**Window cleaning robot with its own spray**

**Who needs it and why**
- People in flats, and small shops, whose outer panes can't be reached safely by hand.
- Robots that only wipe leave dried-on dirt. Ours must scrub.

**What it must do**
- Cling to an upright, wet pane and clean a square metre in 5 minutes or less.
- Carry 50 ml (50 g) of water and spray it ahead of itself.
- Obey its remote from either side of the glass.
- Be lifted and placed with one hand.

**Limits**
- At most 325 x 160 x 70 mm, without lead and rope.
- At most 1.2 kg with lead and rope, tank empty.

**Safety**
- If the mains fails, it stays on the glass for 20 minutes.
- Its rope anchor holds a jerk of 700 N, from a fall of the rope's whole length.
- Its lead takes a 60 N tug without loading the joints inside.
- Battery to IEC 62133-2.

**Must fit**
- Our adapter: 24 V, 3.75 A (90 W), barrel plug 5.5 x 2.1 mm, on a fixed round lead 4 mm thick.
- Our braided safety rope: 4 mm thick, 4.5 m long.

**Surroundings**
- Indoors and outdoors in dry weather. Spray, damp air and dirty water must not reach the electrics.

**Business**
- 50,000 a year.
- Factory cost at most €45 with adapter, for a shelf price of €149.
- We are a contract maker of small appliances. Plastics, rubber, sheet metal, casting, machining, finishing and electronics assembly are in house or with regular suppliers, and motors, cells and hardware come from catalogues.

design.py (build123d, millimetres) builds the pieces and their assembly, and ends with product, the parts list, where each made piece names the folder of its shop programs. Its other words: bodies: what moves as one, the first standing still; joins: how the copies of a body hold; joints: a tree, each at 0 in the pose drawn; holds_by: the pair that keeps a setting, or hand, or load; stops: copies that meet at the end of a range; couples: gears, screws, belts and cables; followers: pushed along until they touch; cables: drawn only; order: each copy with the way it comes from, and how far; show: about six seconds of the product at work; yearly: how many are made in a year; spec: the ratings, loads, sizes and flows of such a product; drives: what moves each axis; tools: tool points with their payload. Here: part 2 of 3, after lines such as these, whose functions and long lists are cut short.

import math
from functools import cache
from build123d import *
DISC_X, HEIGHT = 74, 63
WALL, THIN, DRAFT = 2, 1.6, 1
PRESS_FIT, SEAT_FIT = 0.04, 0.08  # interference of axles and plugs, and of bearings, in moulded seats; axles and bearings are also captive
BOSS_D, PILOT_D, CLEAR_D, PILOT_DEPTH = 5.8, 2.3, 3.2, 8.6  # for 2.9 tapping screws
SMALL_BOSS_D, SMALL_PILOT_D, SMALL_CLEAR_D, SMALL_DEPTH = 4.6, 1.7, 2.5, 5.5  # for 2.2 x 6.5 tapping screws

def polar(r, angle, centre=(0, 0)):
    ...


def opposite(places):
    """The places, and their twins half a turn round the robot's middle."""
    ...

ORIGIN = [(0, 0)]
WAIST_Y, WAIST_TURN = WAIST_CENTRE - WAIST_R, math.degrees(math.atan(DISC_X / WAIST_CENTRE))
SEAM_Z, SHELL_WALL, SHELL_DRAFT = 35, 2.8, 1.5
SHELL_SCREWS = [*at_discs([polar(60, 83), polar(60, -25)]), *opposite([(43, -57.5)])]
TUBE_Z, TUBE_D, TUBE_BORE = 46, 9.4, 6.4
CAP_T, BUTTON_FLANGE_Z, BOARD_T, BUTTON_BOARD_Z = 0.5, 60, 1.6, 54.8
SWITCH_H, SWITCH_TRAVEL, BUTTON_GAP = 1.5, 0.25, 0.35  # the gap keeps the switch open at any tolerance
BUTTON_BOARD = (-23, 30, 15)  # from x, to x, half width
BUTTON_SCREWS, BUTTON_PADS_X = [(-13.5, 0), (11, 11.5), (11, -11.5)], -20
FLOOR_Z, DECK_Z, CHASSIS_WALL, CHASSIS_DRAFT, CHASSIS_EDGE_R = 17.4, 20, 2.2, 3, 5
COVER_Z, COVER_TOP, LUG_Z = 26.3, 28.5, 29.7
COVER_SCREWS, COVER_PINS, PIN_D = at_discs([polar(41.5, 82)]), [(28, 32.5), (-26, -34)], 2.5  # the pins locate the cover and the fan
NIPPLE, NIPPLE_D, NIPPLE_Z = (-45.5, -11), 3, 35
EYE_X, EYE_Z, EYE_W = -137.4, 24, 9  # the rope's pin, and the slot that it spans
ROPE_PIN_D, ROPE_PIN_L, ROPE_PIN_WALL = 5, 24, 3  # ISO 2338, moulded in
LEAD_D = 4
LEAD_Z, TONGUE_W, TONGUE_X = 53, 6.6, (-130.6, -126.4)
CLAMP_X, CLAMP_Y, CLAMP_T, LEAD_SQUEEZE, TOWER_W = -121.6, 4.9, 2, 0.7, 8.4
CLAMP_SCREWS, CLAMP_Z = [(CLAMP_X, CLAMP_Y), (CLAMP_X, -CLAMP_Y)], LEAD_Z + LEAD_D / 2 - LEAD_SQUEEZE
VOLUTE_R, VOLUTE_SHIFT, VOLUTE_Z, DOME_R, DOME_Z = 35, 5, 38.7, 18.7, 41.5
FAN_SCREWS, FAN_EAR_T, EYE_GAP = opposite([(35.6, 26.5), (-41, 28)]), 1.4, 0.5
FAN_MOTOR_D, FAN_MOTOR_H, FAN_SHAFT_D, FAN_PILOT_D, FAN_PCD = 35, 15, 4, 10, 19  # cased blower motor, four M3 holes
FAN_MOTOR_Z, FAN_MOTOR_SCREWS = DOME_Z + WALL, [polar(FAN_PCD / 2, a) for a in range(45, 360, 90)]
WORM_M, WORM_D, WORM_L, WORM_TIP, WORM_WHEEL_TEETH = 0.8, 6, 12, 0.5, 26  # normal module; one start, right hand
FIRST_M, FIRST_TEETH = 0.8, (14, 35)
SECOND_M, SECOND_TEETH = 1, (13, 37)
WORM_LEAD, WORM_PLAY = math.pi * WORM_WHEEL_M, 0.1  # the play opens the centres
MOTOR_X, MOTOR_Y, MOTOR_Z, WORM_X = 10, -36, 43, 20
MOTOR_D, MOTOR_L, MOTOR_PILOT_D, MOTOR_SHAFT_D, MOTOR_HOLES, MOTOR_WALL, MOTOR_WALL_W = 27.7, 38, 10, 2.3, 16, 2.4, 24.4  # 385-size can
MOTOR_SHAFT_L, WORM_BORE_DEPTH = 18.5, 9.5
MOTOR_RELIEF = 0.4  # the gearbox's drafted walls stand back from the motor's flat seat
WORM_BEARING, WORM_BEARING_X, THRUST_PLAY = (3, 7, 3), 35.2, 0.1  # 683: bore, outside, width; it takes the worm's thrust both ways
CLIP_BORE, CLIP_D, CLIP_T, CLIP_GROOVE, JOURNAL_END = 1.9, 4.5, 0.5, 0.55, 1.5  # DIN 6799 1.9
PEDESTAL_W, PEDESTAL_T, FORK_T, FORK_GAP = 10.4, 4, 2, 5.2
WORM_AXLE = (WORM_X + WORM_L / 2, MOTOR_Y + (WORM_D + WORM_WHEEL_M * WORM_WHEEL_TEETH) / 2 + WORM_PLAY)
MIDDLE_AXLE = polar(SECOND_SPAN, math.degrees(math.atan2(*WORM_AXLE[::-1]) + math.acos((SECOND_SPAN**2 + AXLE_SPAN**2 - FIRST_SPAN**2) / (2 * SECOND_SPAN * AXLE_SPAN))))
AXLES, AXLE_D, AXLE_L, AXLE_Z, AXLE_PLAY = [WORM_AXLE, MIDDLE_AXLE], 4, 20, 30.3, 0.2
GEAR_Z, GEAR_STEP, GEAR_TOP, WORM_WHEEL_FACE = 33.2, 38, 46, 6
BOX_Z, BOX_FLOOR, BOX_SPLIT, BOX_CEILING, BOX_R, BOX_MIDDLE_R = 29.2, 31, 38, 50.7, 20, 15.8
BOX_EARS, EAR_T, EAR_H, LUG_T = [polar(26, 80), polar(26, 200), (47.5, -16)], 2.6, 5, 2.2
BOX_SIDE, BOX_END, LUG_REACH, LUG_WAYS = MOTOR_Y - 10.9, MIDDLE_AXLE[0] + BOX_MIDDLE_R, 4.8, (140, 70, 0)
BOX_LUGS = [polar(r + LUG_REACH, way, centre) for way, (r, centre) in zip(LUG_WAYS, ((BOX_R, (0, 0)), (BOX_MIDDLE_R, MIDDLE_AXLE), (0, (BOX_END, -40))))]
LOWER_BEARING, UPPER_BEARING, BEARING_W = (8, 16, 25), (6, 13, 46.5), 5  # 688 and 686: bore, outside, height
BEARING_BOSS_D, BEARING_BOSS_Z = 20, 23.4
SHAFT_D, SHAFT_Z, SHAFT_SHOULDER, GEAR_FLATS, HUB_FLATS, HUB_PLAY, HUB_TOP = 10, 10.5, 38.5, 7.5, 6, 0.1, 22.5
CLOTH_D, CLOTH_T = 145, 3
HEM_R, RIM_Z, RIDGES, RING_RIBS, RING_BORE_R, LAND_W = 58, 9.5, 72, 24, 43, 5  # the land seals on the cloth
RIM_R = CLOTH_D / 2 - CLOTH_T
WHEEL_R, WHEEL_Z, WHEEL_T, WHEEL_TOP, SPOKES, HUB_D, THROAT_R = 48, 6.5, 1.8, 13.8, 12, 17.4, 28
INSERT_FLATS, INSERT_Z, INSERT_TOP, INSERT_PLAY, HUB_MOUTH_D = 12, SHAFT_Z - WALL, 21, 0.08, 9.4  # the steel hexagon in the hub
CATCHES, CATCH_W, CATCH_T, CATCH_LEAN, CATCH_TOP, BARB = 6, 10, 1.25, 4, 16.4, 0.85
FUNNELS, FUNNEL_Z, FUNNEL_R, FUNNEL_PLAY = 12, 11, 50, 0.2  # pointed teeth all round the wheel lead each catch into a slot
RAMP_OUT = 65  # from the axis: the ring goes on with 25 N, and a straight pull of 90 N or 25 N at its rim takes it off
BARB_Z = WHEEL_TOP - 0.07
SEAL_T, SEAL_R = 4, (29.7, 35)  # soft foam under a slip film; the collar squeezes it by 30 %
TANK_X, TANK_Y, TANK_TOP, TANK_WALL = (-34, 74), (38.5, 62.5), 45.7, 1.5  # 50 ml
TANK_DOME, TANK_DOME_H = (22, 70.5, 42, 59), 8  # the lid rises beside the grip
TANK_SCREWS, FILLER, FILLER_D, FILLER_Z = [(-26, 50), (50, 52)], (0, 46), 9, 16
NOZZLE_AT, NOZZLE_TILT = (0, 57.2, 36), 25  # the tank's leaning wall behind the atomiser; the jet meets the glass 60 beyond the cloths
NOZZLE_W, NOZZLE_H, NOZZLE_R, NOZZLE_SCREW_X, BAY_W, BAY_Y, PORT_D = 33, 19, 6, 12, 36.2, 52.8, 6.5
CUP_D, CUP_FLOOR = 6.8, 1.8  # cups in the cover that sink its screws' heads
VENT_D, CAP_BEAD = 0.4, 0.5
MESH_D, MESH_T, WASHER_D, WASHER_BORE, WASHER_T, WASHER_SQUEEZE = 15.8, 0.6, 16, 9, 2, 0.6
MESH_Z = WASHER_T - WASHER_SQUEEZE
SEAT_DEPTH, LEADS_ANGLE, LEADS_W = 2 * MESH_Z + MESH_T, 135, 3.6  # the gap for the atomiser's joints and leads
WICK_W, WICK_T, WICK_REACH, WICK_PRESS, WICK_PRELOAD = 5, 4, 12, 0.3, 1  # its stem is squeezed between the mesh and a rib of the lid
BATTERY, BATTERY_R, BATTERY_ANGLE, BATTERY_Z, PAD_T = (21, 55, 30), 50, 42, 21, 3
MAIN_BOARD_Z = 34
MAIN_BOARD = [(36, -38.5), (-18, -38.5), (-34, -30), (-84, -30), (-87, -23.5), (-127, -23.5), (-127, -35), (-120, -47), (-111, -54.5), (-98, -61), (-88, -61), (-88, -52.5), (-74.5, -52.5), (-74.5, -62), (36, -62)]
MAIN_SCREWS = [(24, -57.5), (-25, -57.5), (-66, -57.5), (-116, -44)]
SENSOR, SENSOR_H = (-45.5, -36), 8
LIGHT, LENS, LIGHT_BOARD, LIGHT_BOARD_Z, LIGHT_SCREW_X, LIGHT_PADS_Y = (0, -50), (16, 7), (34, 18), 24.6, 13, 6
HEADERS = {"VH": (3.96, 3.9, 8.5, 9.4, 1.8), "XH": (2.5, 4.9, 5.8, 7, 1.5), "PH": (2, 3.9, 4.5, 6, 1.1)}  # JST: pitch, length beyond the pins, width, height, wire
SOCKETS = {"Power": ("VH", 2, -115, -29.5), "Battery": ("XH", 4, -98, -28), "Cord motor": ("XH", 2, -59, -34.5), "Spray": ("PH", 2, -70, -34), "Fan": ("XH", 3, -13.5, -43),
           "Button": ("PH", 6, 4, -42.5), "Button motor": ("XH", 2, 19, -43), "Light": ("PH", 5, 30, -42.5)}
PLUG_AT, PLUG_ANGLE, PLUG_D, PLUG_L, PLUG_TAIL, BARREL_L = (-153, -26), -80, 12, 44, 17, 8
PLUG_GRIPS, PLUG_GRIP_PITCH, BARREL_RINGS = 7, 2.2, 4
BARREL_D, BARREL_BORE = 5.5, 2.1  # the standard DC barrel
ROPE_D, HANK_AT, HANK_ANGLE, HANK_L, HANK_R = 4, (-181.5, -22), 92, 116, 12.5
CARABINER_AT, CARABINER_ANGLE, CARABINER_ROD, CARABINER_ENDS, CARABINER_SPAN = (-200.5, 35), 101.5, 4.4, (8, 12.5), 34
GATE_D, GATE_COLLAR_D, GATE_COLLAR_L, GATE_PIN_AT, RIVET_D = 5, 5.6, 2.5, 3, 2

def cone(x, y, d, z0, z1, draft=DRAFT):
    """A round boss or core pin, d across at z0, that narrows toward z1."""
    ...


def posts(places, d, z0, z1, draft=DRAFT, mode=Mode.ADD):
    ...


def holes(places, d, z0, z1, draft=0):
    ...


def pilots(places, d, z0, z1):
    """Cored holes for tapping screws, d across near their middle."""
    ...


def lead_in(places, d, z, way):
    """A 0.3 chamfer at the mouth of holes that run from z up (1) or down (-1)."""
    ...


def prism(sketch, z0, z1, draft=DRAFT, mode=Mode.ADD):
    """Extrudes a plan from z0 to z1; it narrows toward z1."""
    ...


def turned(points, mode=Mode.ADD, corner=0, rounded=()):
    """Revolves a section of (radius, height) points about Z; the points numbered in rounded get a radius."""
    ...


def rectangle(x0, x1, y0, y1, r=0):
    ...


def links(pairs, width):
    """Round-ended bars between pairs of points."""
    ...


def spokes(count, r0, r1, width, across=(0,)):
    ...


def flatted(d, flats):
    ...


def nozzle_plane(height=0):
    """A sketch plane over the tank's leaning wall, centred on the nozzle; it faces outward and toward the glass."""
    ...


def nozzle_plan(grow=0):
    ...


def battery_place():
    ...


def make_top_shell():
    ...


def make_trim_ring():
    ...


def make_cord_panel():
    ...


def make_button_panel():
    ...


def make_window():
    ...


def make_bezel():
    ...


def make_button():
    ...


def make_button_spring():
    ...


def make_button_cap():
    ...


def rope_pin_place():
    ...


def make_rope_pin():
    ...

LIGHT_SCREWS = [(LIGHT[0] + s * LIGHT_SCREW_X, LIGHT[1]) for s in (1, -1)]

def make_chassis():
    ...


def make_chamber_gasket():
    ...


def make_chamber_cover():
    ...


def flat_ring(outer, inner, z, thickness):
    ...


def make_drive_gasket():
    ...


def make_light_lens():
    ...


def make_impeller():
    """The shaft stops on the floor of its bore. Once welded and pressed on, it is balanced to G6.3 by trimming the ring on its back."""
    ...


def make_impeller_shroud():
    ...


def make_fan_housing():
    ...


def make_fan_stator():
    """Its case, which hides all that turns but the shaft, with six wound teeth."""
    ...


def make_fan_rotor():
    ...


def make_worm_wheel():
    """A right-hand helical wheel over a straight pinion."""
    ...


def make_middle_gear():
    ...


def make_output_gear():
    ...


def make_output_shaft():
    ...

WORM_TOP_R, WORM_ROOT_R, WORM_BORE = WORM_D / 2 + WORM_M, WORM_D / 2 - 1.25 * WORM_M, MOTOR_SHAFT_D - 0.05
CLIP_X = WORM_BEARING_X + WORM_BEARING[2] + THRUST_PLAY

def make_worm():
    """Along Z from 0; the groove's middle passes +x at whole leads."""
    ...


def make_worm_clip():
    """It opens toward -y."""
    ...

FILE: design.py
def gearbox_plan(grow=0):
    """The room round the gears."""
    with BuildSketch() as plan:
        Circle(BOX_R + grow)
        with Locations(MIDDLE_AXLE):
            Circle(BOX_MIDDLE_R + grow)
        add(rectangle(MOTOR_X + MOTOR_RELIEF + THIN - grow, BOX_END + grow, BOX_SIDE - grow, MIDDLE_AXLE[1]))
        fillet(plan.vertices().filter_by(lambda v: v.Y < BOX_SIDE + 1 and v.X > WORM_AXLE[0]), 3 + grow)
    return plan.sketch


def box_lugs(width):
    return links([(p, polar(-3, way, p)) for p, way in zip(BOX_LUGS, LUG_WAYS)], width)


def motor_wall_plan(grow=0):
    return rectangle(MOTOR_X - grow, MOTOR_X + MOTOR_WALL + grow, MOTOR_Y - MOTOR_WALL_W / 2 - grow, MOTOR_Y + MOTOR_WALL_W / 2 + grow)


def motor_place():
    """The motor's face, with its shaft along Z."""
    return Plane((MOTOR_X, MOTOR_Y, MOTOR_Z), x_dir=(0, 1, 0), z_dir=(1, 0, 0)).location


MOTOR_SCREWS = opposite([(MOTOR_HOLES / 2, 0)])


def motor_holes():
    """The pins that form the motor's pilot and screw holes, and in line with the pilot the seat of the worm's bearing."""
    seat, mouth = WORM_BEARING[1] - SEAT_FIT, WORM_BEARING_X - MOTOR_X
    pins = [cone(x, y, d, -1, MOTOR_WALL + 0.5, 0) for (x, y), d in zip(ORIGIN + MOTOR_SCREWS, (MOTOR_PILOT_D + 0.1, 2.8, 2.8))]
    pins += [cone(0, 0, seat + 1.4, 0, mouth - 0.4, 0), cone(0, 0, seat + 1.4, mouth - 0.4, mouth + 0.3, 45), cone(0, 0, seat, mouth, mouth + WORM_BEARING[2], 0)]
    return [pin.moved(motor_place()) for pin in pins]


def worm_gap(x0, x1, way):
    """A round-ended slot that clears the worm's neck, its clip and the bearing's inner ring, open upward (1) or downward (-1)."""
    r, reach = FORK_GAP / 2, 12 * way
    with BuildPart() as gap:
        with BuildSketch(Plane((x0, MOTOR_Y, MOTOR_Z), x_dir=(0, 1, 0), z_dir=(1, 0, 0))):
            with BuildLine():
                ThreePointArc((-r, 0), (0, -r * way), (r, 0))
                Polyline((r, 0), (r + 0.2, reach), (-r - 0.2, reach), (-r, 0))
            make_face()
        extrude(amount=x1 - x0, dir=(1, 0, 0))
    return gap.part


def motor_gap():
    """The lid's opening for the motor's wall."""
    with BuildPart() as gap:
        prism(motor_wall_plan(0.4), BOX_SPLIT, BOX_CEILING, 0.7)
    return gap.part


def make_gearbox_base():
    seat, seat_z = LOWER_BEARING[1] - SEAT_FIT, LOWER_BEARING[2]
    with BuildPart() as base:
        prism(gearbox_plan(THIN + 0.1), BOX_Z, BOX_SPLIT, 0.7)
        prism(box_lugs(BOSS_D + 0.4), BOX_Z, BOX_SPLIT, 0.7)
        prism(links(zip(BOX_EARS, [(0, 0), (0, 0), MIDDLE_AXLE]), 7), BOX_Z, BOX_Z + EAR_T, 0)
        posts(BOX_EARS, 6.4, COVER_TOP, COVER_TOP + EAR_H, 0)
        prism(gearbox_plan(), BOX_SPLIT, BOX_FLOOR, 0.7, Mode.SUBTRACT)
        with BuildSketch(Plane.XZ.offset(-MOTOR_Y)):
            Polygon((MOTOR_X, BOX_Z), (MOTOR_X + MOTOR_WALL + 0.13, BOX_Z), (MOTOR_X + MOTOR_WALL - 0.08, BOX_CEILING - 0.3), (MOTOR_X, BOX_CEILING - 0.3), align=None)
        extrude(amount=MOTOR_WALL_W / 2, both=True)
        # Pedestal of the worm's bearing; the clip goes in from above, behind the seat's shoulder
        prism(rectangle(WORM_BEARING_X - 0.15, WORM_BEARING_X + PEDESTAL_T + 0.15, MOTOR_Y - PEDESTAL_W / 2 - 0.15, MOTOR_Y + PEDESTAL_W / 2 + 0.15), BOX_FLOOR, MOTOR_Z + PEDESTAL_W / 2, 0.7)
        add([*motor_holes(), worm_gap(WORM_BEARING_X + WORM_BEARING[2], WORM_BEARING_X + PEDESTAL_T + 0.5, 1)], mode=Mode.SUBTRACT)
        # Lower bearing seat; its boss is the pilot in the chamber cover
        posts(ORIGIN, BEARING_BOSS_D, BOX_Z, BEARING_BOSS_Z, 0.6)
        holes(ORIGIN, seat, BOX_FLOOR, seat_z)
        lead_in(ORIGIN, seat, BOX_FLOOR, -1)
        holes(ORIGIN, seat - 2.4, BEARING_BOSS_Z, seat_z)
        posts(AXLES, AXLE_D + 3.6, BOX_FLOOR, GEAR_Z - 0.2, 0)
        holes(AXLES, AXLE_D - PRESS_FIT, GEAR_Z - 0.2, AXLE_Z)
        lead_in(AXLES, AXLE_D - PRESS_FIT, GEAR_Z - 0.2, -1)
        holes(BOX_EARS, CLEAR_D, COVER_TOP, COVER_TOP + EAR_H)
        pilots(BOX_LUGS, PILOT_D, BOX_SPLIT, BOX_SPLIT - PILOT_DEPTH + 0.7)
    return base.part


def make_gearbox_lid():
    seat, seat_z = UPPER_BEARING[1] - SEAT_FIT, UPPER_BEARING[2]
    top, face = BOX_CEILING + THIN, WORM_BEARING_X - THRUST_PLAY
    # A fork, braced by the side wall and a rib, keeps the worm's bearing in its seat
    with BuildPart() as fork:
        prism(rectangle(face - FORK_T, face + 0.05, BOX_SIDE - 0.5, MOTOR_Y + FORK_GAP / 2 + 1.5), BOX_CEILING, MOTOR_Z - FORK_GAP / 2, 0.6)
        add(worm_gap(face - FORK_T - 1, face + 1, -1), mode=Mode.SUBTRACT)
        prism(rectangle(face - 9, face - 1, MOTOR_Y - 0.7, MOTOR_Y + 0.7), BOX_CEILING, MOTOR_Z + WORM_TOP_R + 0.7)
    with BuildPart() as lid:
        prism(gearbox_plan(THIN), BOX_SPLIT, top, 0.7)
        prism(box_lugs(BOSS_D + 0.6), BOX_SPLIT, BOX_SPLIT + LUG_T, 0)
        prism(gearbox_plan(), BOX_SPLIT, BOX_CEILING, 0.7, Mode.SUBTRACT)
        add(motor_gap(), mode=Mode.SUBTRACT)
        add(fork.part)
        posts(ORIGIN, seat + 3.6, BOX_CEILING, seat_z)
        posts(ORIGIN, seat + 3.6, top, top + 1, 0)
        holes(ORIGIN, seat, seat_z, seat_z + BEARING_W)
        lead_in(ORIGIN, seat, seat_z, 1)
        holes(ORIGIN, seat - 2.4, seat_z, seat_z + BEARING_W + 0.5)
        posts(AXLES, AXLE_D + 3.6, BOX_CEILING, seat_z)
        holes(AXLES, AXLE_D - PRESS_FIT, seat_z, BOX_CEILING)
        lead_in(AXLES, AXLE_D - PRESS_FIT, seat_z, 1)
        holes(BOX_LUGS, CLEAR_D, BOX_SPLIT, BOX_SPLIT + LUG_T)
    return lid.part


MOTOR_TAGS = opposite([(10.5, 0)])


def make_drive_motor():
    r, back = MOTOR_D / 2, -MOTOR_L
    with BuildPart() as can:
        turned([(1.2, back - 2.5), (5, back - 2.5), (5, back), (r, back), (r, 0), (MOTOR_PILOT_D / 2, 0), (MOTOR_PILOT_D / 2, 2.8), (1.2, 2.8), (1.2, -3.5), (9.8, -3.5), (9.8, back + 3), (1.2, back + 3)], corner=1, rounded=[4])
        holes(MOTOR_SCREWS, 2.5, 0, -3.5)
        for x, y in MOTOR_TAGS:
            prism(rectangle(x - 0.25, x + 0.25, y - 1.4, y + 1.4), back, back - 3, 0)
    return can.part


def make_motor_rotor():
    r, back, tip = MOTOR_SHAFT_D / 2, -MOTOR_L, MOTOR_SHAFT_L
    with BuildPart() as rotor:
        turned([(0, back - 2), (r, back - 2), (r, back + 3.3), (3.5, back + 3.3), (3.5, back + 10), (9.4, back + 10), (9.4, -6), (r, -6), (r, tip - 0.3), (r - 0.3, tip), (0, tip)])
    return rotor.part


# ---- Wheel, ring and cloth
def hub_plan():
    with BuildSketch() as plan:
        RegularPolygon(INSERT_FLATS / 2, 6, major_radius=False)
        fillet(plan.vertices(), 1.5)
    return plan.sketch


def make_hub_insert():
    """The shaft's flats drive it, and the wheel's screw clamps its floor to the shaft's end."""
    with BuildPart() as insert:
        prism(hub_plan(), INSERT_Z, INSERT_TOP, 0)
        prism(flatted(LOWER_BEARING[0] - HUB_PLAY + INSERT_PLAY, HUB_FLATS - HUB_PLAY + INSERT_PLAY), INSERT_TOP, SHAFT_Z, 0, Mode.SUBTRACT)
        prism(flatted(LOWER_BEARING[0] + 0.6, HUB_FLATS + 0.6), INSERT_TOP, INSERT_TOP - 0.4, 45, Mode.SUBTRACT)
        holes(ORIGIN, 4.5, INSERT_Z, SHAFT_Z)
    return insert.part


def funnel_teeth():
    """The band round the wheel's rim. Its slots, half a pitch off the axes, are the only places where a catch can reach its seat."""
    mouth, throat = (WHEEL_R - 1) * math.tan(math.pi / FUNNELS) - 0.3, CATCH_W / 2 - (FUNNEL_Z - WHEEL_Z) * math.tan(math.radians(CATCH_LEAN)) + FUNNEL_PLAY
    with BuildSketch(Plane.YZ.offset(WHEEL_R - 4)) as section:
        Polygon((-mouth, WHEEL_Z), (mouth, WHEEL_Z), (throat, FUNNEL_Z), (throat + 0.1, WHEEL_TOP), (-throat - 0.1, WHEEL_TOP), (-throat, FUNNEL_Z), align=None)
    funnel = Solid.extrude(section.sketch.face(), (8, 0, 0))
    with BuildPart() as teeth:
        turned([(WHEEL_R - 1.3, WHEEL_Z), (FUNNEL_R - 0.1, WHEEL_Z), (FUNNEL_R, FUNNEL_Z), (FUNNEL_R - 0.05, FUNNEL_Z + 1.5), (WHEEL_R - 1.3, FUNNEL_Z + 1.5)])
        add([funnel.rotate(Axis.Z, (k + 0.5) * 360 / FUNNELS) for k in range(FUNNELS)], mode=Mode.SUBTRACT)
    return teeth.part


def make_wheel():
    deck, throat, neck = WHEEL_Z + WHEEL_T, THROAT_R + THIN, WHEEL_TOP + 1
    with BuildPart() as wheel:
        # The rim's taper spreads the catches, and its top is their seat
        turned([(THROAT_R, WHEEL_Z), (WHEEL_R - 1, WHEEL_Z), (WHEEL_R, FUNNEL_Z), (WHEEL_R - 0.05, WHEEL_TOP - 1 / math.tan(math.radians(RAMP_OUT))), (WHEEL_R - 1.05, WHEEL_TOP),
                (WHEEL_R - 1.7, WHEEL_TOP), (WHEEL_R - 2, deck), (throat, deck), (throat - 0.15, neck), (THROAT_R + 0.15, neck)])
        add(funnel_teeth())
        posts(ORIGIN, HUB_D, WHEEL_Z, HUB_TOP, 0.6)
        posts(ORIGIN, HUB_D, WHEEL_Z, CLOTH_T)
        prism(spokes(SPOKES, HUB_D / 2 - 1, THROAT_R + 0.8, 1.5), WHEEL_Z, neck - 1, 0.7)
        prism(spokes(SPOKES, HUB_D / 2 - 1, RING_BORE_R - 0.6, 1.5), WHEEL_Z, CLOTH_T)
        prism(spokes(SPOKES, SEAL_R[1] + 0.6, WHEEL_R - 1.4, 1.2), deck, deck + 2.8, 0)
        # The hub is moulded over both ends of its insert
        prism(hub_plan(), INSERT_Z, INSERT_TOP, 0, Mode.SUBTRACT)
        holes(ORIGIN, HUB_MOUTH_D + 0.6, HUB_TOP, INSERT_TOP, 10)
        holes(ORIGIN, HUB_MOUTH_D + 0.6, CLOTH_T, INSERT_Z, 3)
    return wheel.part


def make_wheel_seal():
    return flat_ring(2 * SEAL_R[1], 2 * SEAL_R[0], WHEEL_Z + WHEEL_T, SEAL_T)


def catch_windows():
    """The openings under the barbs."""
    return spokes(CATCHES, WHEEL_R - 1.8, WHEEL_R + 0.25, CATCH_W)


def make_cloth_ring():
    """Only radial ribs and the windows' fences stand inside the sealing land, so that the vacuum reaches all of the cloth."""
    plate, rim, r, tip = WHEEL_Z - WHEEL_T, RIM_R - 0.4, WHEEL_R + 0.25, WHEEL_R - BARB
    heel, land, eaves = BARB_Z - (r - 0.12 - tip) / math.tan(math.radians(RAMP_OUT)), rim - LAND_W, BARB_Z + 0.25
    with BuildPart() as catch:
        with BuildSketch(Plane.XZ):
            Polygon((r, WHEEL_Z), (r + CATCH_T, WHEEL_Z), (r + 0.75, CATCH_TOP), (r - 0.1, CATCH_TOP), (tip, eaves), (tip, BARB_Z), (r - 0.12, heel), align=None)
        extrude(amount=CATCH_W / 2, both=True)
        draft(catch.faces().filter_by(Axis.Y), Plane.XY.offset(WHEEL_Z), CATCH_LEAN)
        for s in (1, -1):  # a pointed end, which can't stand on a tooth of the wheel
            split(bisect_by=Plane((0, s * 0.3, CATCH_TOP), z_dir=(0, *polar(1, 90 - s * 28))), keep=Keep.BOTTOM)
    with BuildPart() as ring:
        turned([(RING_BORE_R, plate), (land - 0.1, plate), (land, CLOTH_T), (rim - 0.1, CLOTH_T), (rim, WHEEL_Z), (rim - 0.1, RIM_Z), (rim - 1.5, RIM_Z),
                (rim - 1.65, plate), (land + 1.7, plate), (land + 1.6, WHEEL_Z), (RING_BORE_R, WHEEL_Z)])
        prism(Rot(0, 0, 180 / RING_RIBS) * spokes(RING_RIBS, RING_BORE_R + 1, land + 0.5, 1.2), plate, CLOTH_T, 0)
        prism(spokes(RIDGES, rim - 0.5, RIM_R, 2), WHEEL_Z, WHEEL_Z - 2.9, 0)  # ridges that grip the cloth
        prism(spokes(CATCHES, WHEEL_R - 3.2, r + 1.4, CATCH_W + 2.8), plate, CLOTH_T)  # fences that keep the windows out of the vacuum
        prism(catch_windows(), WHEEL_Z, CLOTH_T, -DRAFT, Mode.SUBTRACT)
        with PolarLocations(0, CATCHES):
            add(catch.part)
    return ring.part


def make_cloth():
    r = CLOTH_D / 2
    with BuildPart() as cloth:
        turned([(0, 0), (r, 0), (r, RIM_Z + CLOTH_T), (HEM_R, RIM_Z + CLOTH_T), (HEM_R, RIM_Z), (RIM_R, RIM_Z), (RIM_R, CLOTH_T), (0, CLOTH_T)], corner=CLOTH_T + 1, rounded=[1, 2])
    return cloth.part


# ---- Tank and nozzle
def tank_plan(grow=0):
    return rectangle(TANK_X[0] - grow, TANK_X[1] + grow, TANK_Y[0] - grow, TANK_Y[1] + grow, 4 + grow)


NOZZLE_SCREWS = opposite([(NOZZLE_SCREW_X, 0)])
WICK_PLANE = Plane(NOZZLE_AT, x_dir=(1, 0, 0), z_dir=(0, *polar(1, 90 - NOZZLE_TILT))).offset(-WICK_T / 2)  # its underside; y runs along the jet
WICK_POSTS = [(x, (WICK_PLANE.location * Pos(0, -WICK_REACH, WICK_T / 2)).position.Y) for x in (-22, 28, 62)]


def tank_bay(grow=0):
    """The recess for the nozzle in the tank's side; its wall leans over to carry the atomiser."""
    with BuildPart() as bay:
        prism(rectangle(-BAY_W / 2 - grow, BAY_W / 2 + grow, BAY_Y - grow, TANK_Y[1] + 8, 1 + grow), DECK_Z - 1, TANK_TOP + 1, 0.7)
        split(bisect_by=nozzle_plane(-grow))
    return bay.part


def wick_posts(d, z0, z1, face, keep):
    """Posts that end on a slope, this far over the wick's underside."""
    with BuildPart() as ends:
        posts(WICK_POSTS, d, z0, z1, 0.6)
        split(bisect_by=WICK_PLANE.offset(face), keep=keep)
    return ends.part


def tank_holes():
    """The wick's port and the cover's two pilot holes, square to the leaning wall: place, diameter and depth."""
    return [(nozzle_plane().from_local_coords(p), d, depth) for p, d, depth in ((ORIGIN[0], PORT_D, TANK_WALL + 1), *((p, SMALL_PILOT_D, SMALL_DEPTH) for p in NOZZLE_SCREWS))]


def make_tank(drilled=True):
    floor, pad = DECK_Z + TANK_WALL, nozzle_plane(-SMALL_DEPTH - 1.3).from_local_coords((0, 0.8))
    with BuildPart() as tank:
        prism(tank_plan(), TANK_TOP, DECK_Z, 0.7)
        fillet(tank.edges().group_by(Axis.Z)[0], 2.5)
        add(tank_bay(), mode=Mode.SUBTRACT)
        with BuildPart(mode=Mode.SUBTRACT) as room:
            prism(tank_plan(-TANK_WALL), TANK_TOP, floor, 0.7)
            fillet(room.edges().group_by(Axis.Z)[0], 1)
            add(tank_bay(TANK_WALL), mode=Mode.SUBTRACT)
            for x, _ in NOZZLE_SCREWS:  # pads that keep the screws' holes blind
                prism(rectangle(x - 2.2, x + 2.2, pad.Y - 0.2, TANK_Y[1]), floor, pad.Z + 3, 0.6, Mode.SUBTRACT)
        add(wick_posts(3.4, floor, TANK_TOP, 0, Keep.BOTTOM))
        posts([FILLER], FILLER_D + 2 * TANK_WALL, DECK_Z, FILLER_Z)
        holes([FILLER], FILLER_D, FILLER_Z, floor, 0.6)
        posts(TANK_SCREWS, BOSS_D, floor, DECK_Z + PILOT_DEPTH + 1.2)
        pilots(TANK_SCREWS, PILOT_D, DECK_Z, DECK_Z + PILOT_DEPTH)
        for at, d, depth in tank_holes() if drilled else ():
            add(Solid.make_cylinder(d / 2, depth, Plane(at, z_dir=-nozzle_plane().z_dir)), mode=Mode.SUBTRACT)
    return tank.part


def dome_plan(grow=0):
    x0, x1, y0, y1 = TANK_DOME
    return rectangle(x0 - grow, x1 + grow, y0 - grow, y1 + grow, 2 + grow)


def make_tank_lid():
    roof, stop = TANK_TOP + TANK_DOME_H, nozzle_plane(WICK_PRELOAD - WICK_REACH - WICK_W / 2)
    with BuildPart() as tongue:  # it locates the lid for welding
        prism(tank_plan(-TANK_WALL - 0.1), TANK_TOP, TANK_TOP - 1.2, 0)
        prism(tank_plan(-TANK_WALL - 1.1), TANK_TOP, TANK_TOP - 1.2, 0, Mode.SUBTRACT)
        prism(rectangle(-BAY_W / 2 - 2, BAY_W / 2 + 2, BAY_Y, TANK_Y[1]), TANK_TOP, TANK_TOP - 1.2, 0, Mode.SUBTRACT)
    with BuildPart() as rib:  # as the lid closes, its slope pushes the wick's stem onto the mesh
        prism(rectangle(-1, 1, TANK_Y[0] + TANK_WALL + 0.6, BAY_Y), TANK_TOP, stop.origin.Z - WICK_T / 2, 0.6)
        split(bisect_by=stop, keep=Keep.BOTTOM)
    with BuildPart() as lid:
        prism(tank_plan(), TANK_TOP, TANK_TOP + TANK_WALL, 0)
        prism(dome_plan(TANK_WALL), TANK_TOP, roof + TANK_WALL)
        prism(dome_plan(), TANK_TOP, roof, mode=Mode.SUBTRACT)
        add([tongue.part, rib.part])
        for post in wick_posts(3, roof, SEAM_Z, WICK_T - 0.6, Keep.TOP).solids():
            add(post if post.center().X > TANK_DOME[0] else post.split(Plane.XY.offset(TANK_TOP), Keep.BOTTOM))
    return lid.part


def make_tank_cap():
    r, floor = FILLER_D / 2, DECK_Z + TANK_WALL
    with BuildPart() as cap:
        turned([(0, FILLER_Z - 2), (r + 3, FILLER_Z - 2), (r + 3, FILLER_Z), (r + 0.2, FILLER_Z), (r + 0.2, floor + 0.2), (r + CAP_BEAD, floor + 0.6), (r - 0.4, floor + 2), (r - 1.4, floor + 2),
                (r - 1.6, FILLER_Z), (0, FILLER_Z)])
        holes(ORIGIN, VENT_D, FILLER_Z - 2, FILLER_Z)  # lets air in as the water leaves; too fine for water to pass
        prism(rectangle(-3.5, 3.5, r, r + 8, 2), FILLER_Z - 2, FILLER_Z - 0.5, 0)  # pull tab
    return cap.part


def wick_plan():
    with BuildSketch() as plan:
        add(rectangle(TANK_X[0] + 4, TANK_X[1] - 4, -WICK_REACH - WICK_W / 2, WICK_W / 2 - WICK_REACH, 1))
        add(rectangle(-WICK_W / 2, WICK_W / 2, -WICK_REACH, MESH_Z + WICK_PRESS))
    return plan.sketch


def make_wick():
    with BuildPart() as wick:
        prism(wick_plan(), 0, WICK_T, 0)
    return wick.part


def make_atomiser_seal():
    return flat_ring(WASHER_D, WASHER_BORE, 0, WASHER_T)


def make_atomiser_cushion():
    """On the dry side; the solder joints and leads lie in its gap."""
    with BuildPart() as cushion:
        add(make_atomiser_seal())
        prism(Rot(0, 0, LEADS_ANGLE) * rectangle(0, WASHER_D, -LEADS_W / 2, LEADS_W / 2), 0, WASHER_T, 0, Mode.SUBTRACT)
    return cushion.part


def make_atomiser():
    with BuildPart() as disc:
        posts(ORIGIN, MESH_D, 0, MESH_T, 0)
        holes(ORIGIN, 7, MESH_T, 0.1)
    return disc.part


def make_nozzle_cover():
    """The socket on its back holds the atomiser and seats on the tank, which sets the washers' squeeze. Its hood stiffens it, sheds drips outside and ends flush with the waist."""
    waist = Plane(nozzle_plane(SEAT_DEPTH).location.inverse() * Plane((0, WAIST_Y, 0), z_dir=(0, 1, 0)).location)
    with BuildSketch() as socket:
        Circle(NOZZLE_H / 2 - 0.1)
        add(links([NOZZLE_SCREWS], CUP_D))
    with BuildPart() as cover:
        prism(nozzle_plan(), 0, NOZZLE_H)
        prism(nozzle_plan(-TANK_WALL), WALL, NOZZLE_H, -DRAFT, Mode.SUBTRACT)
        split(bisect_by=waist, keep=Keep.BOTTOM)
        prism(socket.sketch, 0, -SEAT_DEPTH)
        holes(ORIGIN, WASHER_D + 0.4, -SEAT_DEPTH, 0, DRAFT)
        prism(Rot(0, 0, LEADS_ANGLE) * rectangle(0, NOZZLE_H, -LEADS_W / 2, LEADS_W / 2), 0, -SEAT_DEPTH, -DRAFT, Mode.SUBTRACT)
        holes(ORIGIN, WASHER_BORE + 2, WALL, 0, 30)
        holes(NOZZLE_SCREWS, SMALL_BOSS_D + 0.1, WALL, CUP_FLOOR - SEAT_DEPTH, DRAFT)
        holes(NOZZLE_SCREWS, SMALL_CLEAR_D, -SEAT_DEPTH, 0)
    return cover.part


# ---- Electrics
def make_battery():
    with BuildPart() as pack:
        prism(rectangle(-BATTERY[0] / 2, BATTERY[0] / 2, -BATTERY[1] / 2, BATTERY[1] / 2), BATTERY_Z, BATTERY_Z + BATTERY[2], 0)
        fillet(pack.edges(), 2)
    return pack.part


BATTERY_PAD = (16, 40)


def make_battery_pad():
    with BuildPart() as pad:
        prism(rectangle(-BATTERY_PAD[0] / 2, BATTERY_PAD[0] / 2, -BATTERY_PAD[1] / 2, BATTERY_PAD[1] / 2, 2), BATTERY_Z + BATTERY[2], BATTERY_Z + BATTERY[2] + PAD_T, 0)
    return pad.part


def bare_board(corners, screws):
    with BuildPart() as board:
        with BuildSketch() as plan:
            Polygon(*corners, align=None)
            fillet(plan.vertices(), 1)
            with Locations(*screws):
                Circle(SMALL_CLEAR_D / 2, mode=Mode.SUBTRACT)
        extrude(amount=BOARD_T, dir=(0, 0, 1))
    return board.part


def make_main_board():
    series, _, x, y = SOCKETS["Power"]
    with BuildPart() as board:
        add(bare_board(MAIN_BOARD, MAIN_SCREWS))
        holes([(x + s * HEADERS[series][0] / 2, y) for s in (1, -1)], 1.7, 0, BOARD_T)  # for the power socket's posts
    return board.part


def make_button_board():
    x0, x1, y = BUTTON_BOARD
    return bare_board([(x0, -y), (x1, -y), (x1, y), (x0, y)], BUTTON_SCREWS)


def make_light_board():
    x, y = LIGHT_BOARD[0] / 2, LIGHT_BOARD[1] / 2
    return bare_board([(-x, -y), (x, -y), (x, y), (-x, y)], opposite([(LIGHT_SCREW_X, 0)]))


@cache
def make_socket(series, pins):
    pitch, beyond, width, height, _ = HEADERS[series]
    x, y = ((pins - 1) * pitch + beyond) / 2, width / 2
    with BuildPart() as socket:
        prism(rectangle(-x, x, -y, y), 0, height, 0)
        prism(rectangle(0.6 - x, x - 0.6, 0.6 - y, y - 0.6), 1.5, height, 0, Mode.SUBTRACT)
        prism(rectangle(-0.8, 0.8, -y, 0), 2.5, height, 0, Mode.SUBTRACT)  # keyway
    return socket.part


@cache
def make_plug(series, pins):
    pitch, beyond, width, height, _ = HEADERS[series]
    x, y = ((pins - 1) * pitch + beyond) / 2, (width + PRESS_FIT) / 2
    with BuildPart() as plug:
        prism(rectangle(0.6 - x, x - 0.6, 0.6 - y, y - 0.6), 1.5, height + 2, 0)
        prism(rectangle(-x, x, 0.6 - y, y - 0.6), height + 1, height + 2, 0)
        prism(rectangle(-0.7, 0.7, -y, 0), 3, height + 2, 0)  # key
    return plug.part


def make_pressure_sensor():
    with BuildPart() as sensor:
        prism(rectangle(-3.5, 3.5, -3.5, 3.5), 0, 3.5, 0)
        posts(ORIGIN, NIPPLE_D + 0.2, 3.5, SENSOR_H)
        holes(ORIGIN, 1.2, 2, SENSOR_H)
    return sensor.part


def make_pressure_tube():
    (x, y0), (_, y1), top = NIPPLE, SENSOR, MAIN_BOARD_Z + BOARD_T + SENSOR_H + 11.5
    with BuildPart() as tube:
        with BuildLine() as path:
            FilletPolyline((x, y0, COVER_TOP + 1), (x, y0, top), (x, y1, top), (x, y1, MAIN_BOARD_Z + BOARD_T + 4), radius=11)
        with BuildSketch(Plane((x, y0, COVER_TOP + 1))):
            Circle(2.3)
            Circle(NIPPLE_D / 2 - 0.1, mode=Mode.SUBTRACT)
        sweep(path=path.wire())
    return tube.part


def make_switch():
    with BuildPart() as switch:
        prism(rectangle(-2.6, 2.6, -2.6, 2.6, 0.5), 0, 1.1, 0)
        holes(ORIGIN, 2.1, 1.1, 0.7 - SWITCH_TRAVEL)
    return switch.part


def make_switch_plunger():
    with BuildPart() as plunger:
        posts(ORIGIN, 2, 0.7, SWITCH_H, 0)
    return plunger.part


def make_grommet():
    """Along Z, outward from the inner face of the notch's wall."""
    r, groove, bore = TONGUE_W / 2, TONGUE_X[1] - TONGUE_X[0] + 0.3, LEAD_D / 2
    with BuildPart() as grommet:
        turned([(bore, -2), (r + 1.1, -2), (r + 1.1, -0.1), (r + 0.2, -0.1), (r + 0.2, groove), (r + 0.9, groove), (r + 0.9, groove + 1.4), (bore + 0.8, groove + 2.6), (bore, groove + 2.6)])
    return grommet.part


def make_lead_clamp():
    with BuildPart() as clamp:
        prism(links([CLAMP_SCREWS], SMALL_BOSS_D + 0.4), CLAMP_Z, CLAMP_Z + CLAMP_T, 0)
        holes(CLAMP_SCREWS, SMALL_CLEAR_D, CLAMP_Z, CLAMP_Z + CLAMP_T)
    return clamp.part


def ring_groove(root, z, width):
    turned([(root, z), (PLUG_D, z), (PLUG_D, z + width), (root, z + width)], Mode.SUBTRACT)


def make_dc_plug():
    """Along Z, from the tail of its ribbed sleeve."""
    r, ribs = PLUG_D / 2, 5
    with BuildPart() as plug:
        turned([(0, 0), (3.2, 0), (4.6, PLUG_TAIL), (r - 0.3, PLUG_TAIL + 1.5), (r, PLUG_TAIL + 4), (r, PLUG_L - 0.6), (r - 0.6, PLUG_L), (0, PLUG_L)])
        for k in range(ribs):
            z, root = 2 + k * 3, 2.6 + k * 0.25
            ring_groove(root, z, 1.1)
        for k in range(PLUG_GRIPS):
            ring_groove(r - 0.3, PLUG_TAIL + 6 + k * PLUG_GRIP_PITCH, 0.8)
    return plug.part


def make_dc_barrel():
    with BuildPart() as barrel:
        add(flat_ring(BARREL_D, BARREL_BORE, PLUG_L, BARREL_L))
        chamfer(barrel.edges().group_by(Axis.Z)[-1], 0.4)
        for k in range(BARREL_RINGS):
            ring_groove(BARREL_D / 2 - 0.2, PLUG_L + 1 + 1.5 * k, 0.5)
    return barrel.part


CARABINER_SIDE = 90 + math.degrees(math.asin((CARABINER_ENDS[1] - CARABINER_ENDS[0]) / CARABINER_SPAN))
GATE_FOOT, GATE_NOSE = polar(CARABINER_ENDS[0], CARABINER_SIDE), polar(CARABINER_ENDS[1], CARABINER_SIDE, (CARABINER_SPAN, 0))


def along_gate(distance):
    way = (Vector(GATE_NOSE) - Vector(GATE_FOOT)).normalized()
    return Plane(Vector(GATE_FOOT) + way * distance, x_dir=(0, 0, 1), z_dir=way)


def make_carabiner():
    """Its narrow end lies about the origin."""
    narrow = CARABINER_ENDS[0]
    with BuildPart() as hook:
        with BuildLine() as path:
            foot = ThreePointArc(GATE_FOOT, (-narrow, 0), polar(narrow, -CARABINER_SIDE))
            shoulder = along_gate(math.dist(GATE_FOOT, GATE_NOSE) + 12).origin
            FilletPolyline(foot @ 1, (shoulder.X + 2, -shoulder.Y), shoulder, GATE_NOSE, radius=9.5)
        with BuildSketch(along_gate(0)):
            Circle(CARABINER_ROD / 2)
        sweep(path=path.wire())
        for start in (0, math.dist(GATE_FOOT, GATE_NOSE) - 6):  # flat tongues for the gate's pivot and its nose
            extrude(along_gate(start) * rectangle(-0.8, 0.8, -1.9, 1.9), 6)
    return hook.part


def make_carabiner_gate():
    length = math.dist(GATE_FOOT, GATE_NOSE)
    with BuildPart() as gate:
        add(Solid.make_cylinder(GATE_D / 2, length - 3, along_gate(1.5)))
        add([Solid.make_cylinder(GATE_COLLAR_D / 2, GATE_COLLAR_L, along_gate(start)) for start in (1.5, length - 1.5 - GATE_COLLAR_L)])
        for s in (1, -1):  # the rivet's heads
            posts([tuple(along_gate(GATE_PIN_AT).origin)[:2]], RIVET_D, s * 2, s * (GATE_COLLAR_D / 2 + 0.3), 0)
        for start in (0, length - 6):
            extrude(along_gate(start) * rectangle(-0.8, 0.8, -3, 3), 6, mode=Mode.SUBTRACT)
    return gate.part

# ---- Standard parts
@cache
def make_screw(d, length, head_d, head_h, point):
    """A pan head with a cross recess; the shank points to -z."""
    with BuildPart() as screw:
        turned([(0, -length), (d * (0.1 if point > 1 else 0.39), -length), (d / 2, point - length), (d / 2, 0), (head_d / 2, 0), (head_d / 2, head_h * 0.55), (head_d * 0.32, head_h), (0, head_h)])
        prism(spokes(4, -0.1, head_d * 0.25, d * 0.2), head_h, head_h * 0.4, 0, Mode.SUBTRACT)
    return screw.part


def make_pin(d, length, edge):
    r = d / 2
    with BuildPart() as pin:
        turned([(0, 0), (r - edge, 0), (r, edge), (r, length - edge), (r - edge, length), (0, length)])
    return pin.part


def make_bearing(bore, outside, width):
    """Its inner and its outer ring."""
    middle, edge = bore + (outside - bore) * 0.32, min(0.3, bore / 20)
    with BuildPart() as inner:
        add(flat_ring(middle, bore, 0, width))
        holes(ORIGIN, bore + 2 * edge, 0, edge, 45)
        holes(ORIGIN, bore + 2 * edge, width, width - edge, 45)
    with BuildPart() as outer:
        add(flat_ring(outside, middle + 0.3, 0, width))
        chamfer(outer.edges().filter_by(GeomType.CIRCLE).group_by(SortBy.RADIUS)[-1], edge)
    return inner.part, outer.part


# ---- Places
def meshed(turn, teeth, centre, mate_teeth, mate_centre):
    """The turn of the mate at which its gap takes the first wheel's tooth."""
    way = math.degrees(math.atan2(mate_centre[1] - centre[1], mate_centre[0] - centre[0]))
    return way + 180 - (180 - (way - turn) * teeth) / mate_teeth


MIDDLE_TURN = meshed(0, SECOND_TEETH[1], (0, 0), SECOND_TEETH[0], MIDDLE_AXLE)
WORM_WHEEL_TURN = meshed(MIDDLE_TURN, FIRST_TEETH[1], MIDDLE_AXLE, FIRST_TEETH[0], WORM_AXLE)
WORM_TURN = -360 * (WORM_L / 2 / WORM_LEAD + (WORM_WHEEL_TURN + 90) * WORM_WHEEL_TEETH / 360)
SIDES = (-1, 1)  # copy 1 is at the cord end
DRIVES = [Location((s * DISC_X, 0), 90 - 90 * s) for s in SIDES]
BUTTON = DRIVES[1]
UPWARD = Rot(180, 0, 0)  # a screw that is driven from below
BOARD_TOP = MAIN_BOARD_Z + BOARD_T
PLUG_PLACE = Plane((*PLUG_AT, PLUG_D / 2), z_dir=(*polar(1, PLUG_ANGLE), 0)).location
CARABINER_PLACE = Pos(*CARABINER_AT, 6.2) * Rot(0, 0, CARABINER_ANGLE) * Rot(0, 4.85, 0)
GATE_PIVOT = Plane(CARABINER_PLACE * along_gate(GATE_PIN_AT).location)


def socket_place(name):
    return Pos(*SOCKETS[name][2:], BOARD_TOP)


# ---- Cables
def cable(d, colour, points, first=None, last=None):
    through = [["frame", [round(v, 2) for v in p]] for p in points]
    for point, way in ((through[0], first), (through[-1], last)):
        point += [list(way)] if way else []
    return {"d": d, "finish": f"{colour} plastic", "through": through}


def loom(socket, colours, route, ends, way):
    """Wires side by side, from a plug on the main board along the route to their terminals, which they reach heading this way."""
    series, pins, x, y = SOCKETS[socket]
    pitch, _, _, height, d = HEADERS[series]
    starts = [Vector(x + (k - (pins - 1) / 2) * pitch, y, BOARD_TOP + height + 2) for k in range(len(colours))]
    line = [starts[0], *map(Vector, route), Vector(ends[0])]
    sides = [Vector(a.Y - b.Y, b.X - a.X).normalized() for a, b in zip(line, line[2:])]
    order = sorted(range(len(colours)), key=lambda k: starts[k].dot(sides[0]))
    ends = sorted(map(Vector, ends), key=lambda p: p.dot(sides[-1]))
    return [cable(d, colours[k], [starts[k], *(p + side * (n - (len(colours) - 1) / 2) * d for p, side in zip(line[1:], sides)), ends[n]], (0, 0, 1), way) for n, k in enumerate(order)]


def motor_tags(side):
    return [(DRIVES[side] * motor_place() * Pos(*p, -MOTOR_L - 3)).position for p in MOTOR_TAGS]


def hank():
    """The rope wound lengthwise in loops, then round their middle."""
    place, half, points = Pos(*HANK_AT, HANK_R + ROPE_D / 2) * Rot(0, 0, HANK_ANGLE), HANK_L / 2 - ROPE_D / 2, []
    waist = HANK_R - ROPE_D
    lay = [(waist * (1 if k % 3 else 0.5), 137.5 * k) for k in range(18)]  # where each strand lies in the bundle
    for k, ((r, a), (_, b)) in enumerate(zip(lay, lay[1:] + lay[:1])):
        way, reach = (-1) ** k, half - k * 7 % 11
        for x, spread in ((-0.74, 1.65), (-0.35, 1), (0.27, 1), (0.74, 1.65)):
            y, z = polar(r, a)
            points.append((way * x * half, y * spread, z * spread**0.6))
        points.append((way * reach, *[(u + v) * 0.6 for u, v in zip(polar(r, a), polar(r, b))]))
    turns = [(-0.42 * half + ROPE_D * k / 6, *polar(HANK_R, 60 * k + 210)) for k in range(6 * 10)]
    return [[(place * Pos(p)).position for p in part] for part in (turns, points)]


HANK_TURNS, HANK_LOOPS = hank()
ROPE_TURN = [(x, 0, z) for a in range(75, -136, -42) for x, z in [polar((ROPE_PIN_D + ROPE_D) / 2 + 0.1, a, (EYE_X, EYE_Z))]]  # round the pin
ROPE_KNOT = [(-160, 47, 2), (-153, 30, 12), (-152, 12, 26), (-149, 2, 31), (-143, 0, 30.2), *ROPE_TURN, (-147, -1, 25), (-152, -3, 31), (-154, 2, 36),
             (-153, 7, 31), (-155, 2, 25), (-156, -8, 15), (-157, -20, 4), (-161, -32, 3)]
ROPE_EYE = [(CARABINER_PLACE * Pos(p)).position for p in ((-24, 3, 5), (-14, 12, 1), (-20, 13, -1), (-20, 3, 2), (-14, -2, 5), (-7, -2, 4.5), (-3.3, -1, 0), (-8, -2, -4.2), (-12, -3, -2.5), (-9.8, -3, 0))]
ROPE_BIGHTS = [[(-185, -52, 8), (-197, -56, 4), (-206, -57, 3), (-206, -64, 3), (-196, -66, 6), (-186, -60, 10)], [(-184, -50, 14), (-196, -54, 12), (-202, -50, 10), (-205, -43, 10)]]
LEAD_END = CLAMP_X + 3
LEAD_PATH = [(LEAD_END, 0, LEAD_Z), (TONGUE_X[1], 0, LEAD_Z), (-134, 0, LEAD_Z), (-146, 8, 56), (-154, 20, 56), (-163, 37, 49), (-171, 53, 34), (-172, 49, 17), (-165, 31, 9), (-161, 2, 7), (*PLUG_AT, PLUG_D / 2)]
RIBBON = ["red", "black", "white", "yellow", "blue", "green"]

# Rails: 24 V 3.75 A from the adapter, by the lead, fuse and diode, to VM; 14.8 V 2 A from the battery, by a fuse, a switch that the controller holds and a diode,
#   to VM when the mains fails; 3.3 V 0.3 A from VM by a step-down converter; 16.6 V 0.3 A from the adapter by a charger, which is off while the robot walks.
# Each drive motor (0.95 A, limited to 1.38 A): a DRV8870 bridge with a shunt, by its red and black pair. On the battery the discs stand still.
# Fan motor (8 mN m at 2.5 kPa: 25 W, 1.8 A at 12.4 V; 3.1 A at its rating): a DRV8316 three-phase bridge, commutated without sensors, by three wires. It is wound for the battery,
#   so it keeps its speed when the mains fails; from 24 V it draws 1.05 A. With both discs stalled the robot draws 2.9 A, since the bridges chop.
# Atomiser (113 kHz): a third bridge and a coil, by its pair.
# Battery: plus, thermistor and minus. Button board: 3.3 V, ground, button, infrared and two lights. Light board: 3.3 V, ground, infrared and two lights.
# The remote reaches it from either side of the pane: one receiver lies behind the teardrop, one behind the lens underneath, and both pull the same line low.
# The pressure and inertial sensors are on the main board. There are no brakes or encoders, and the button is only an input of the controller.
cables = [
    cable(LEAD_D, "black", LEAD_PATH, (-1, 0, 0), (*polar(1, PLUG_ANGLE), 0)),
    *[{**cable(ROPE_D, "black", part), "finish": "black fabric"} for part in (ROPE_KNOT + HANK_TURNS + HANK_LOOPS + ROPE_EYE, *ROPE_BIGHTS)],
    *loom("Power", ["red", "black"], [(-113, -25, 55), (-108, -14, 55.5), (-109, -4, 55.5)], [(LEAD_END, y, LEAD_Z) for y in (-0.9, 0.9)], (-1, 0, 0)),
    *loom("Cord motor", ["red", "black"], [(-56, -28, 51), (-44, -22, 48), (-36, -6, 48), (-33, 16, 48), (-34, 31, 50)], motor_tags(0), (-1, 0, 0)),
    *loom("Button motor", ["red", "black"], [(23, -39, 52), (31, -36, 51)], motor_tags(1), (1, 0, 0)),
    *loom("Fan", ["red", "yellow", "blue"], [(-12, -37, 52), (-4, -26, 49)], [(x, -FAN_MOTOR_D / 2 + 0.1, FAN_MOTOR_Z + 2) for x in (-1.6, 0, 1.6)], (0, 1, 0)),
    *loom("Battery", ["red", "white", "black"], [(-92, -26, 52), (-74, -26, 54), (-46, -22, 51), (-28, -4, 51), (-20, 23, 49), (10, 28, 46), (45, 29, 46), (74, 33, 46)],
          [(battery_place() * Pos(-BATTERY[0] / 2, y, 46)).position for y in (20, 22, 24)], (*polar(1, BATTERY_ANGLE), 0)),
    # Its loop lets the top shell be lifted far enough to unplug it
    *loom("Button", RIBBON, [(6, -36, 51), (18, -26, 49), (31, -13, 45), (43, 3, 44), (42, 18, 47), (32, 17, 52), (30, 6, 55), (38, 0, 56.5), (48, 0, 58.5)],
          [(DISC_X + BUTTON_PADS_X, y, BUTTON_BOARD_Z + BOARD_T) for y in range(-5, 6, 2)], (0.6, 0, -0.8)),
    *loom("Light", ["white", "red", "yellow", "blue", "black"], [(37, -42.5, 48), (40, -42.5, 41), (38.5, -43, 33), (28, -44, 29.5), (8, -46, 30)],
          [(LIGHT[0] + x, LIGHT[1] - LIGHT_PADS_Y, LIGHT_BOARD_Z + BOARD_T) for x in range(-4, 5, 2)], (0, -0.6, -0.8)),
    *[cable(1, colour, [(SOCKETS["Spray"][2] + k * 2 - 1, SOCKETS["Spray"][3], BOARD_TOP + 8), (-65, -29, 49 + k), (-50, -26, 45 + k), (-38, -16, 43 + k), (-32, 2, 43 + k), (-33, 20, 43 + k), (-35.5, 36, 42.5 + k), (-36.2, 46, 37 + k),
                        (-36.2, 55, 30 + k), (-34.2, 61.8, 27 + k), (-28, 63.2, 26 + k), (-20.5, 63.1, 26 + k), (-17.9, 62.6, 26 + k), (-17.2, 59.8, 26.5 + k),
                        *[(nozzle_plane(MESH_Z + MESH_T + 0.6).location * Pos(polar(0.5 - k, LEADS_ANGLE + 90, polar(r, LEADS_ANGLE)))).position for r in (15, 10, 6)]], (0, 0, 1)) for k, colour in enumerate(["red", "black"])],
]


if __name__ == "__main__":
    tapping, long_tapping, small_tapping = make_screw(2.9, 9.5, 5.5, 2.4, 2.3), make_screw(2.9, 13, 5.5, 2.4, 2.3), make_screw(2.2, 6.5, 4.2, 1.8, 1.8)
    motor_screw, fan_motor_screw, wheel_screw = make_screw(2.5, 5, 5, 2.1, 0.3), make_screw(3, 5, 5.6, 2.4, 0.36), make_screw(4, 10, 8, 3.1, 0.5)
    lower_inner, lower_outer = make_bearing(*LOWER_BEARING[:2], BEARING_W)
    upper_inner, upper_outer = make_bearing(*UPPER_BEARING[:2], BEARING_W)
    worm_inner, worm_outer = make_bearing(*WORM_BEARING)
    axle = make_pin(AXLE_D, AXLE_L, 0.4)

    def on_drives(piece, place=Location()):
        return [drive * place * piece for drive in DRIVES]

    assembly = Compound(children=[
        make_chassis(),  # Chassis-1
        rope_pin_place() * make_rope_pin(),  # Rope pin-1
        make_top_shell(),  # Top shell-1
        *on_drives(make_trim_ring()),  # Trim ring
        DRIVES[0] * make_cord_panel(),  # Cord panel-1
        BUTTON * make_button_panel(),  # Button panel-1
        BUTTON * make_window(),  # Teardrop window-1
        BUTTON * make_bezel(),  # Button bezel-1
        BUTTON * make_button(),  # Button-1
        BUTTON * make_button_cap(),  # Button cap-1
        BUTTON * make_button_spring(),  # Button spring-1
        BUTTON * Pos(0, 0, BUTTON_BOARD_Z) * make_button_board(),  # Button board-1
        BUTTON * Pos(0, 0, BUTTON_BOARD_Z + BOARD_T) * make_switch(),  # Power switch-1
        BUTTON * Pos(0, 0, BUTTON_BOARD_Z + BOARD_T) * make_switch_plunger(),  # Switch plunger-1
        *[BUTTON * Pos(*p, BUTTON_BOARD_Z) * UPWARD * small_tapping for p in BUTTON_SCREWS],  # Button board screw
        *[Pos(*p, TUBE_Z - WALL) * UPWARD * tapping for p in SHELL_SCREWS],  # Shell screw
        make_chamber_gasket(),  # Chamber gasket-1
        make_chamber_cover(),  # Chamber cover-1
        *[Pos(*p, LUG_Z) * tapping for p in COVER_SCREWS],  # Cover screw
        make_fan_housing(),  # Fan housing-1
        make_fan_stator(),  # Fan motor stator-1
        make_fan_rotor(),  # Fan motor rotor-1
        make_impeller(),  # Impeller-1
        make_impeller_shroud(),  # Impeller shroud-1
        *[Pos(*p, DOME_Z) * UPWARD * fan_motor_screw for p in FAN_MOTOR_SCREWS],  # Fan motor screw with nylon patch
        *[Pos(*p, COVER_TOP + FAN_EAR_T) * tapping for p in FAN_SCREWS],  # Fan screw
        *on_drives(make_drive_gasket()),  # Drive gasket
        *on_drives(make_gearbox_base()),  # Gearbox base
        *on_drives(make_gearbox_lid()),  # Gearbox lid
        *on_drives(make_drive_motor(), motor_place()),  # Drive motor
        *on_drives(make_motor_rotor(), motor_place()),  # Drive motor rotor
        *on_drives(make_worm(), motor_place() * Pos(0, 0, WORM_X - MOTOR_X) * Rot(0, 0, WORM_TURN)),  # Worm
        *on_drives(worm_inner, motor_place() * Pos(0, 0, WORM_BEARING_X - MOTOR_X)),  # Worm bearing inner ring
        *on_drives(worm_outer, motor_place() * Pos(0, 0, WORM_BEARING_X - MOTOR_X)),  # Worm bearing outer ring
        *on_drives(make_worm_clip(), motor_place() * Pos(0, 0, CLIP_X + CLIP_GROOVE - CLIP_T - MOTOR_X)),  # Worm clip
        *on_drives(make_worm_wheel(), Location(WORM_AXLE, WORM_WHEEL_TURN)),  # Worm wheel
        *on_drives(make_middle_gear(), Location(MIDDLE_AXLE, MIDDLE_TURN)),  # Middle gear
        *on_drives(make_output_gear()),  # Output gear
        *on_drives(make_output_shaft()),  # Output shaft
        *on_drives(lower_inner, Pos(0, 0, LOWER_BEARING[2])),  # Lower bearing inner ring
        *on_drives(lower_outer, Pos(0, 0, LOWER_BEARING[2])),  # Lower bearing outer ring
        *on_drives(upper_inner, Pos(0, 0, UPPER_BEARING[2])),  # Upper bearing inner ring
        *on_drives(upper_outer, Pos(0, 0, UPPER_BEARING[2])),  # Upper bearing outer ring
        *[drive * Pos(*p, AXLE_Z) * axle for drive in DRIVES for p in AXLES],  # Gear axle
        *[drive * motor_place() * Pos(*p, MOTOR_WALL) * motor_screw for drive in DRIVES for p in MOTOR_SCREWS],  # Drive motor screw with nylon patch
        *[drive * Pos(*p, BOX_SPLIT + LUG_T) * tapping for drive in DRIVES for p in BOX_LUGS],  # Gearbox screw
        *[drive * Pos(*p, COVER_TOP + EAR_H) * long_tapping for drive in DRIVES for p in BOX_EARS],  # Drive screw
        *on_drives(make_wheel()),  # Wheel
        *on_drives(make_hub_insert()),  # Hub insert
        *on_drives(make_wheel_seal()),  # Wheel seal
        *on_drives(wheel_screw, Pos(0, 0, INSERT_Z) * UPWARD),  # Wheel screw with nylon patch
        *on_drives(make_cloth_ring(), Rot(0, 0, 180 / FUNNELS)),  # Cloth ring
        *on_drives(make_cloth()),  # Cloth
        make_tank(),  # Tank-1
        make_tank_lid(),  # Tank lid-1
        Pos(FILLER) * make_tank_cap(),  # Tank cap-1
        WICK_PLANE.location * make_wick(),  # Wick-1
        nozzle_plane(MESH_Z - WASHER_T).location * make_atomiser_seal(),  # Atomiser seal-1
        nozzle_plane(MESH_Z).location * make_atomiser(),  # Atomiser-1
        nozzle_plane(MESH_Z + MESH_T).location * make_atomiser_cushion(),  # Atomiser cushion-1
        nozzle_plane(SEAT_DEPTH).location * make_nozzle_cover(),  # Nozzle cover-1
        *[nozzle_plane(CUP_FLOOR).location * Pos(p) * small_tapping for p in NOZZLE_SCREWS],  # Nozzle screw
        *[Pos(*p, FLOOR_Z) * UPWARD * tapping for p in TANK_SCREWS],  # Tank screw
        battery_place() * make_battery(),  # Battery-1
        battery_place() * make_battery_pad(),  # Battery pad-1
        Pos(LIGHT) * make_light_lens(),  # Light lens-1
        Pos(*LIGHT, LIGHT_BOARD_Z + BOARD_T) * UPWARD * make_light_board(),  # Light board-1
        *[Pos(*p, LIGHT_BOARD_Z + BOARD_T) * small_tapping for p in LIGHT_SCREWS],  # Light board screw
        Pos(0, 0, MAIN_BOARD_Z) * make_main_board(),  # Main board-1
        *[Pos(*p, BOARD_TOP) * small_tapping for p in MAIN_SCREWS],  # Main board screw
        Pos(*SENSOR, BOARD_TOP) * make_pressure_sensor(),  # Pressure sensor-1
        make_pressure_tube(),  # Pressure tube-1
        socket_place("Power") * make_socket(*SOCKETS["Power"][:2]),  # Power socket-1
        socket_place("Power") * make_plug(*SOCKETS["Power"][:2]),  # Power plug-1
        socket_place("Battery") * make_socket(*SOCKETS["Battery"][:2]),  # Battery socket-1
        socket_place("Battery") * make_plug(*SOCKETS["Battery"][:2]),  # Battery plug-1
        socket_place("Cord motor") * make_socket(*SOCKETS["Cord motor"][:2]),  # Cord motor socket-1
        socket_place("Cord motor") * make_plug(*SOCKETS["Cord motor"][:2]),  # Cord motor plug-1
        socket_place("Button motor") * make_socket(*SOCKETS["Button motor"][:2]),  # Button motor socket-1
        socket_place("Button motor") * make_plug(*SOCKETS["Button motor"][:2]),  # Button motor plug-1
        socket_place("Fan") * make_socket(*SOCKETS["Fan"][:2]),  # Fan socket-1
        socket_place("Fan") * make_plug(*SOCKETS["Fan"][:2]),  # Fan plug-1
        socket_place("Spray") * make_socket(*SOCKETS["Spray"][:2]),  # Spray socket-1
        socket_place("Spray") * make_plug(*SOCKETS["Spray"][:2]),  # Spray plug-1
        socket_place("Button") * make_socket(*SOCKETS["Button"][:2]),  # Button socket-1
        socket_place("Button") * make_plug(*SOCKETS["Button"][:2]),  # Button plug-1
        socket_place("Light") * make_socket(*SOCKETS["Light"][:2]),  # Light socket-1
        socket_place("Light") * make_plug(*SOCKETS["Light"][:2]),  # Light plug-1
        Pos(TONGUE_X[1], 0, LEAD_Z) * Rot(0, -90, 0) * make_grommet(),  # Lead grommet-1
        make_lead_clamp(),  # Lead clamp-1
        *[Pos(*p, CLAMP_Z + CLAMP_T) * small_tapping for p in CLAMP_SCREWS],  # Lead clamp screw
        PLUG_PLACE * make_dc_plug(),  # DC plug-1
        PLUG_PLACE * make_dc_barrel(),  # DC plug barrel-1
        CARABINER_PLACE * make_carabiner(),  # Carabiner-1
        CARABINER_PLACE * make_carabiner_gate(),  # Carabiner gate-1
    ])


def made(folder, material, finish, **more):
    return {"folder": folder, "material": material, "finish": finish, **more}


def bought(name, material, finish, grams, **more):
    return {"bought": name, "material": material, "finish": finish, "grams": grams, **more}


def tapped(places, d, pitch, z0, z1):
    return [{"male": False, "d": d, "pitch": pitch, "from": [x, y, z0], "to": [x, y, z1]} for x, y in places]


def copies(piece, count, drive=1):
    return [f"{piece}-{(drive - 1) * count + k + 1}" for k in range(count)]


def put(names, way=None, travel=30, **more):
    return {"put": [names] if isinstance(names, str) else names, **({"from": list(way), "travel": travel} if way else {}), **more}


def group(name, *steps):
    return {"group": name, "steps": list(steps)}


WHITE, GREY, BLACK, NATURAL = "#e6ebf0 plastic", "#55626a plastic", "#1d1f21 plastic", "#efe9d8 plastic"
UP, DOWN, OUT = (0, 0, 1), (0, 0, -1), tuple(nozzle_plane().z_dir)
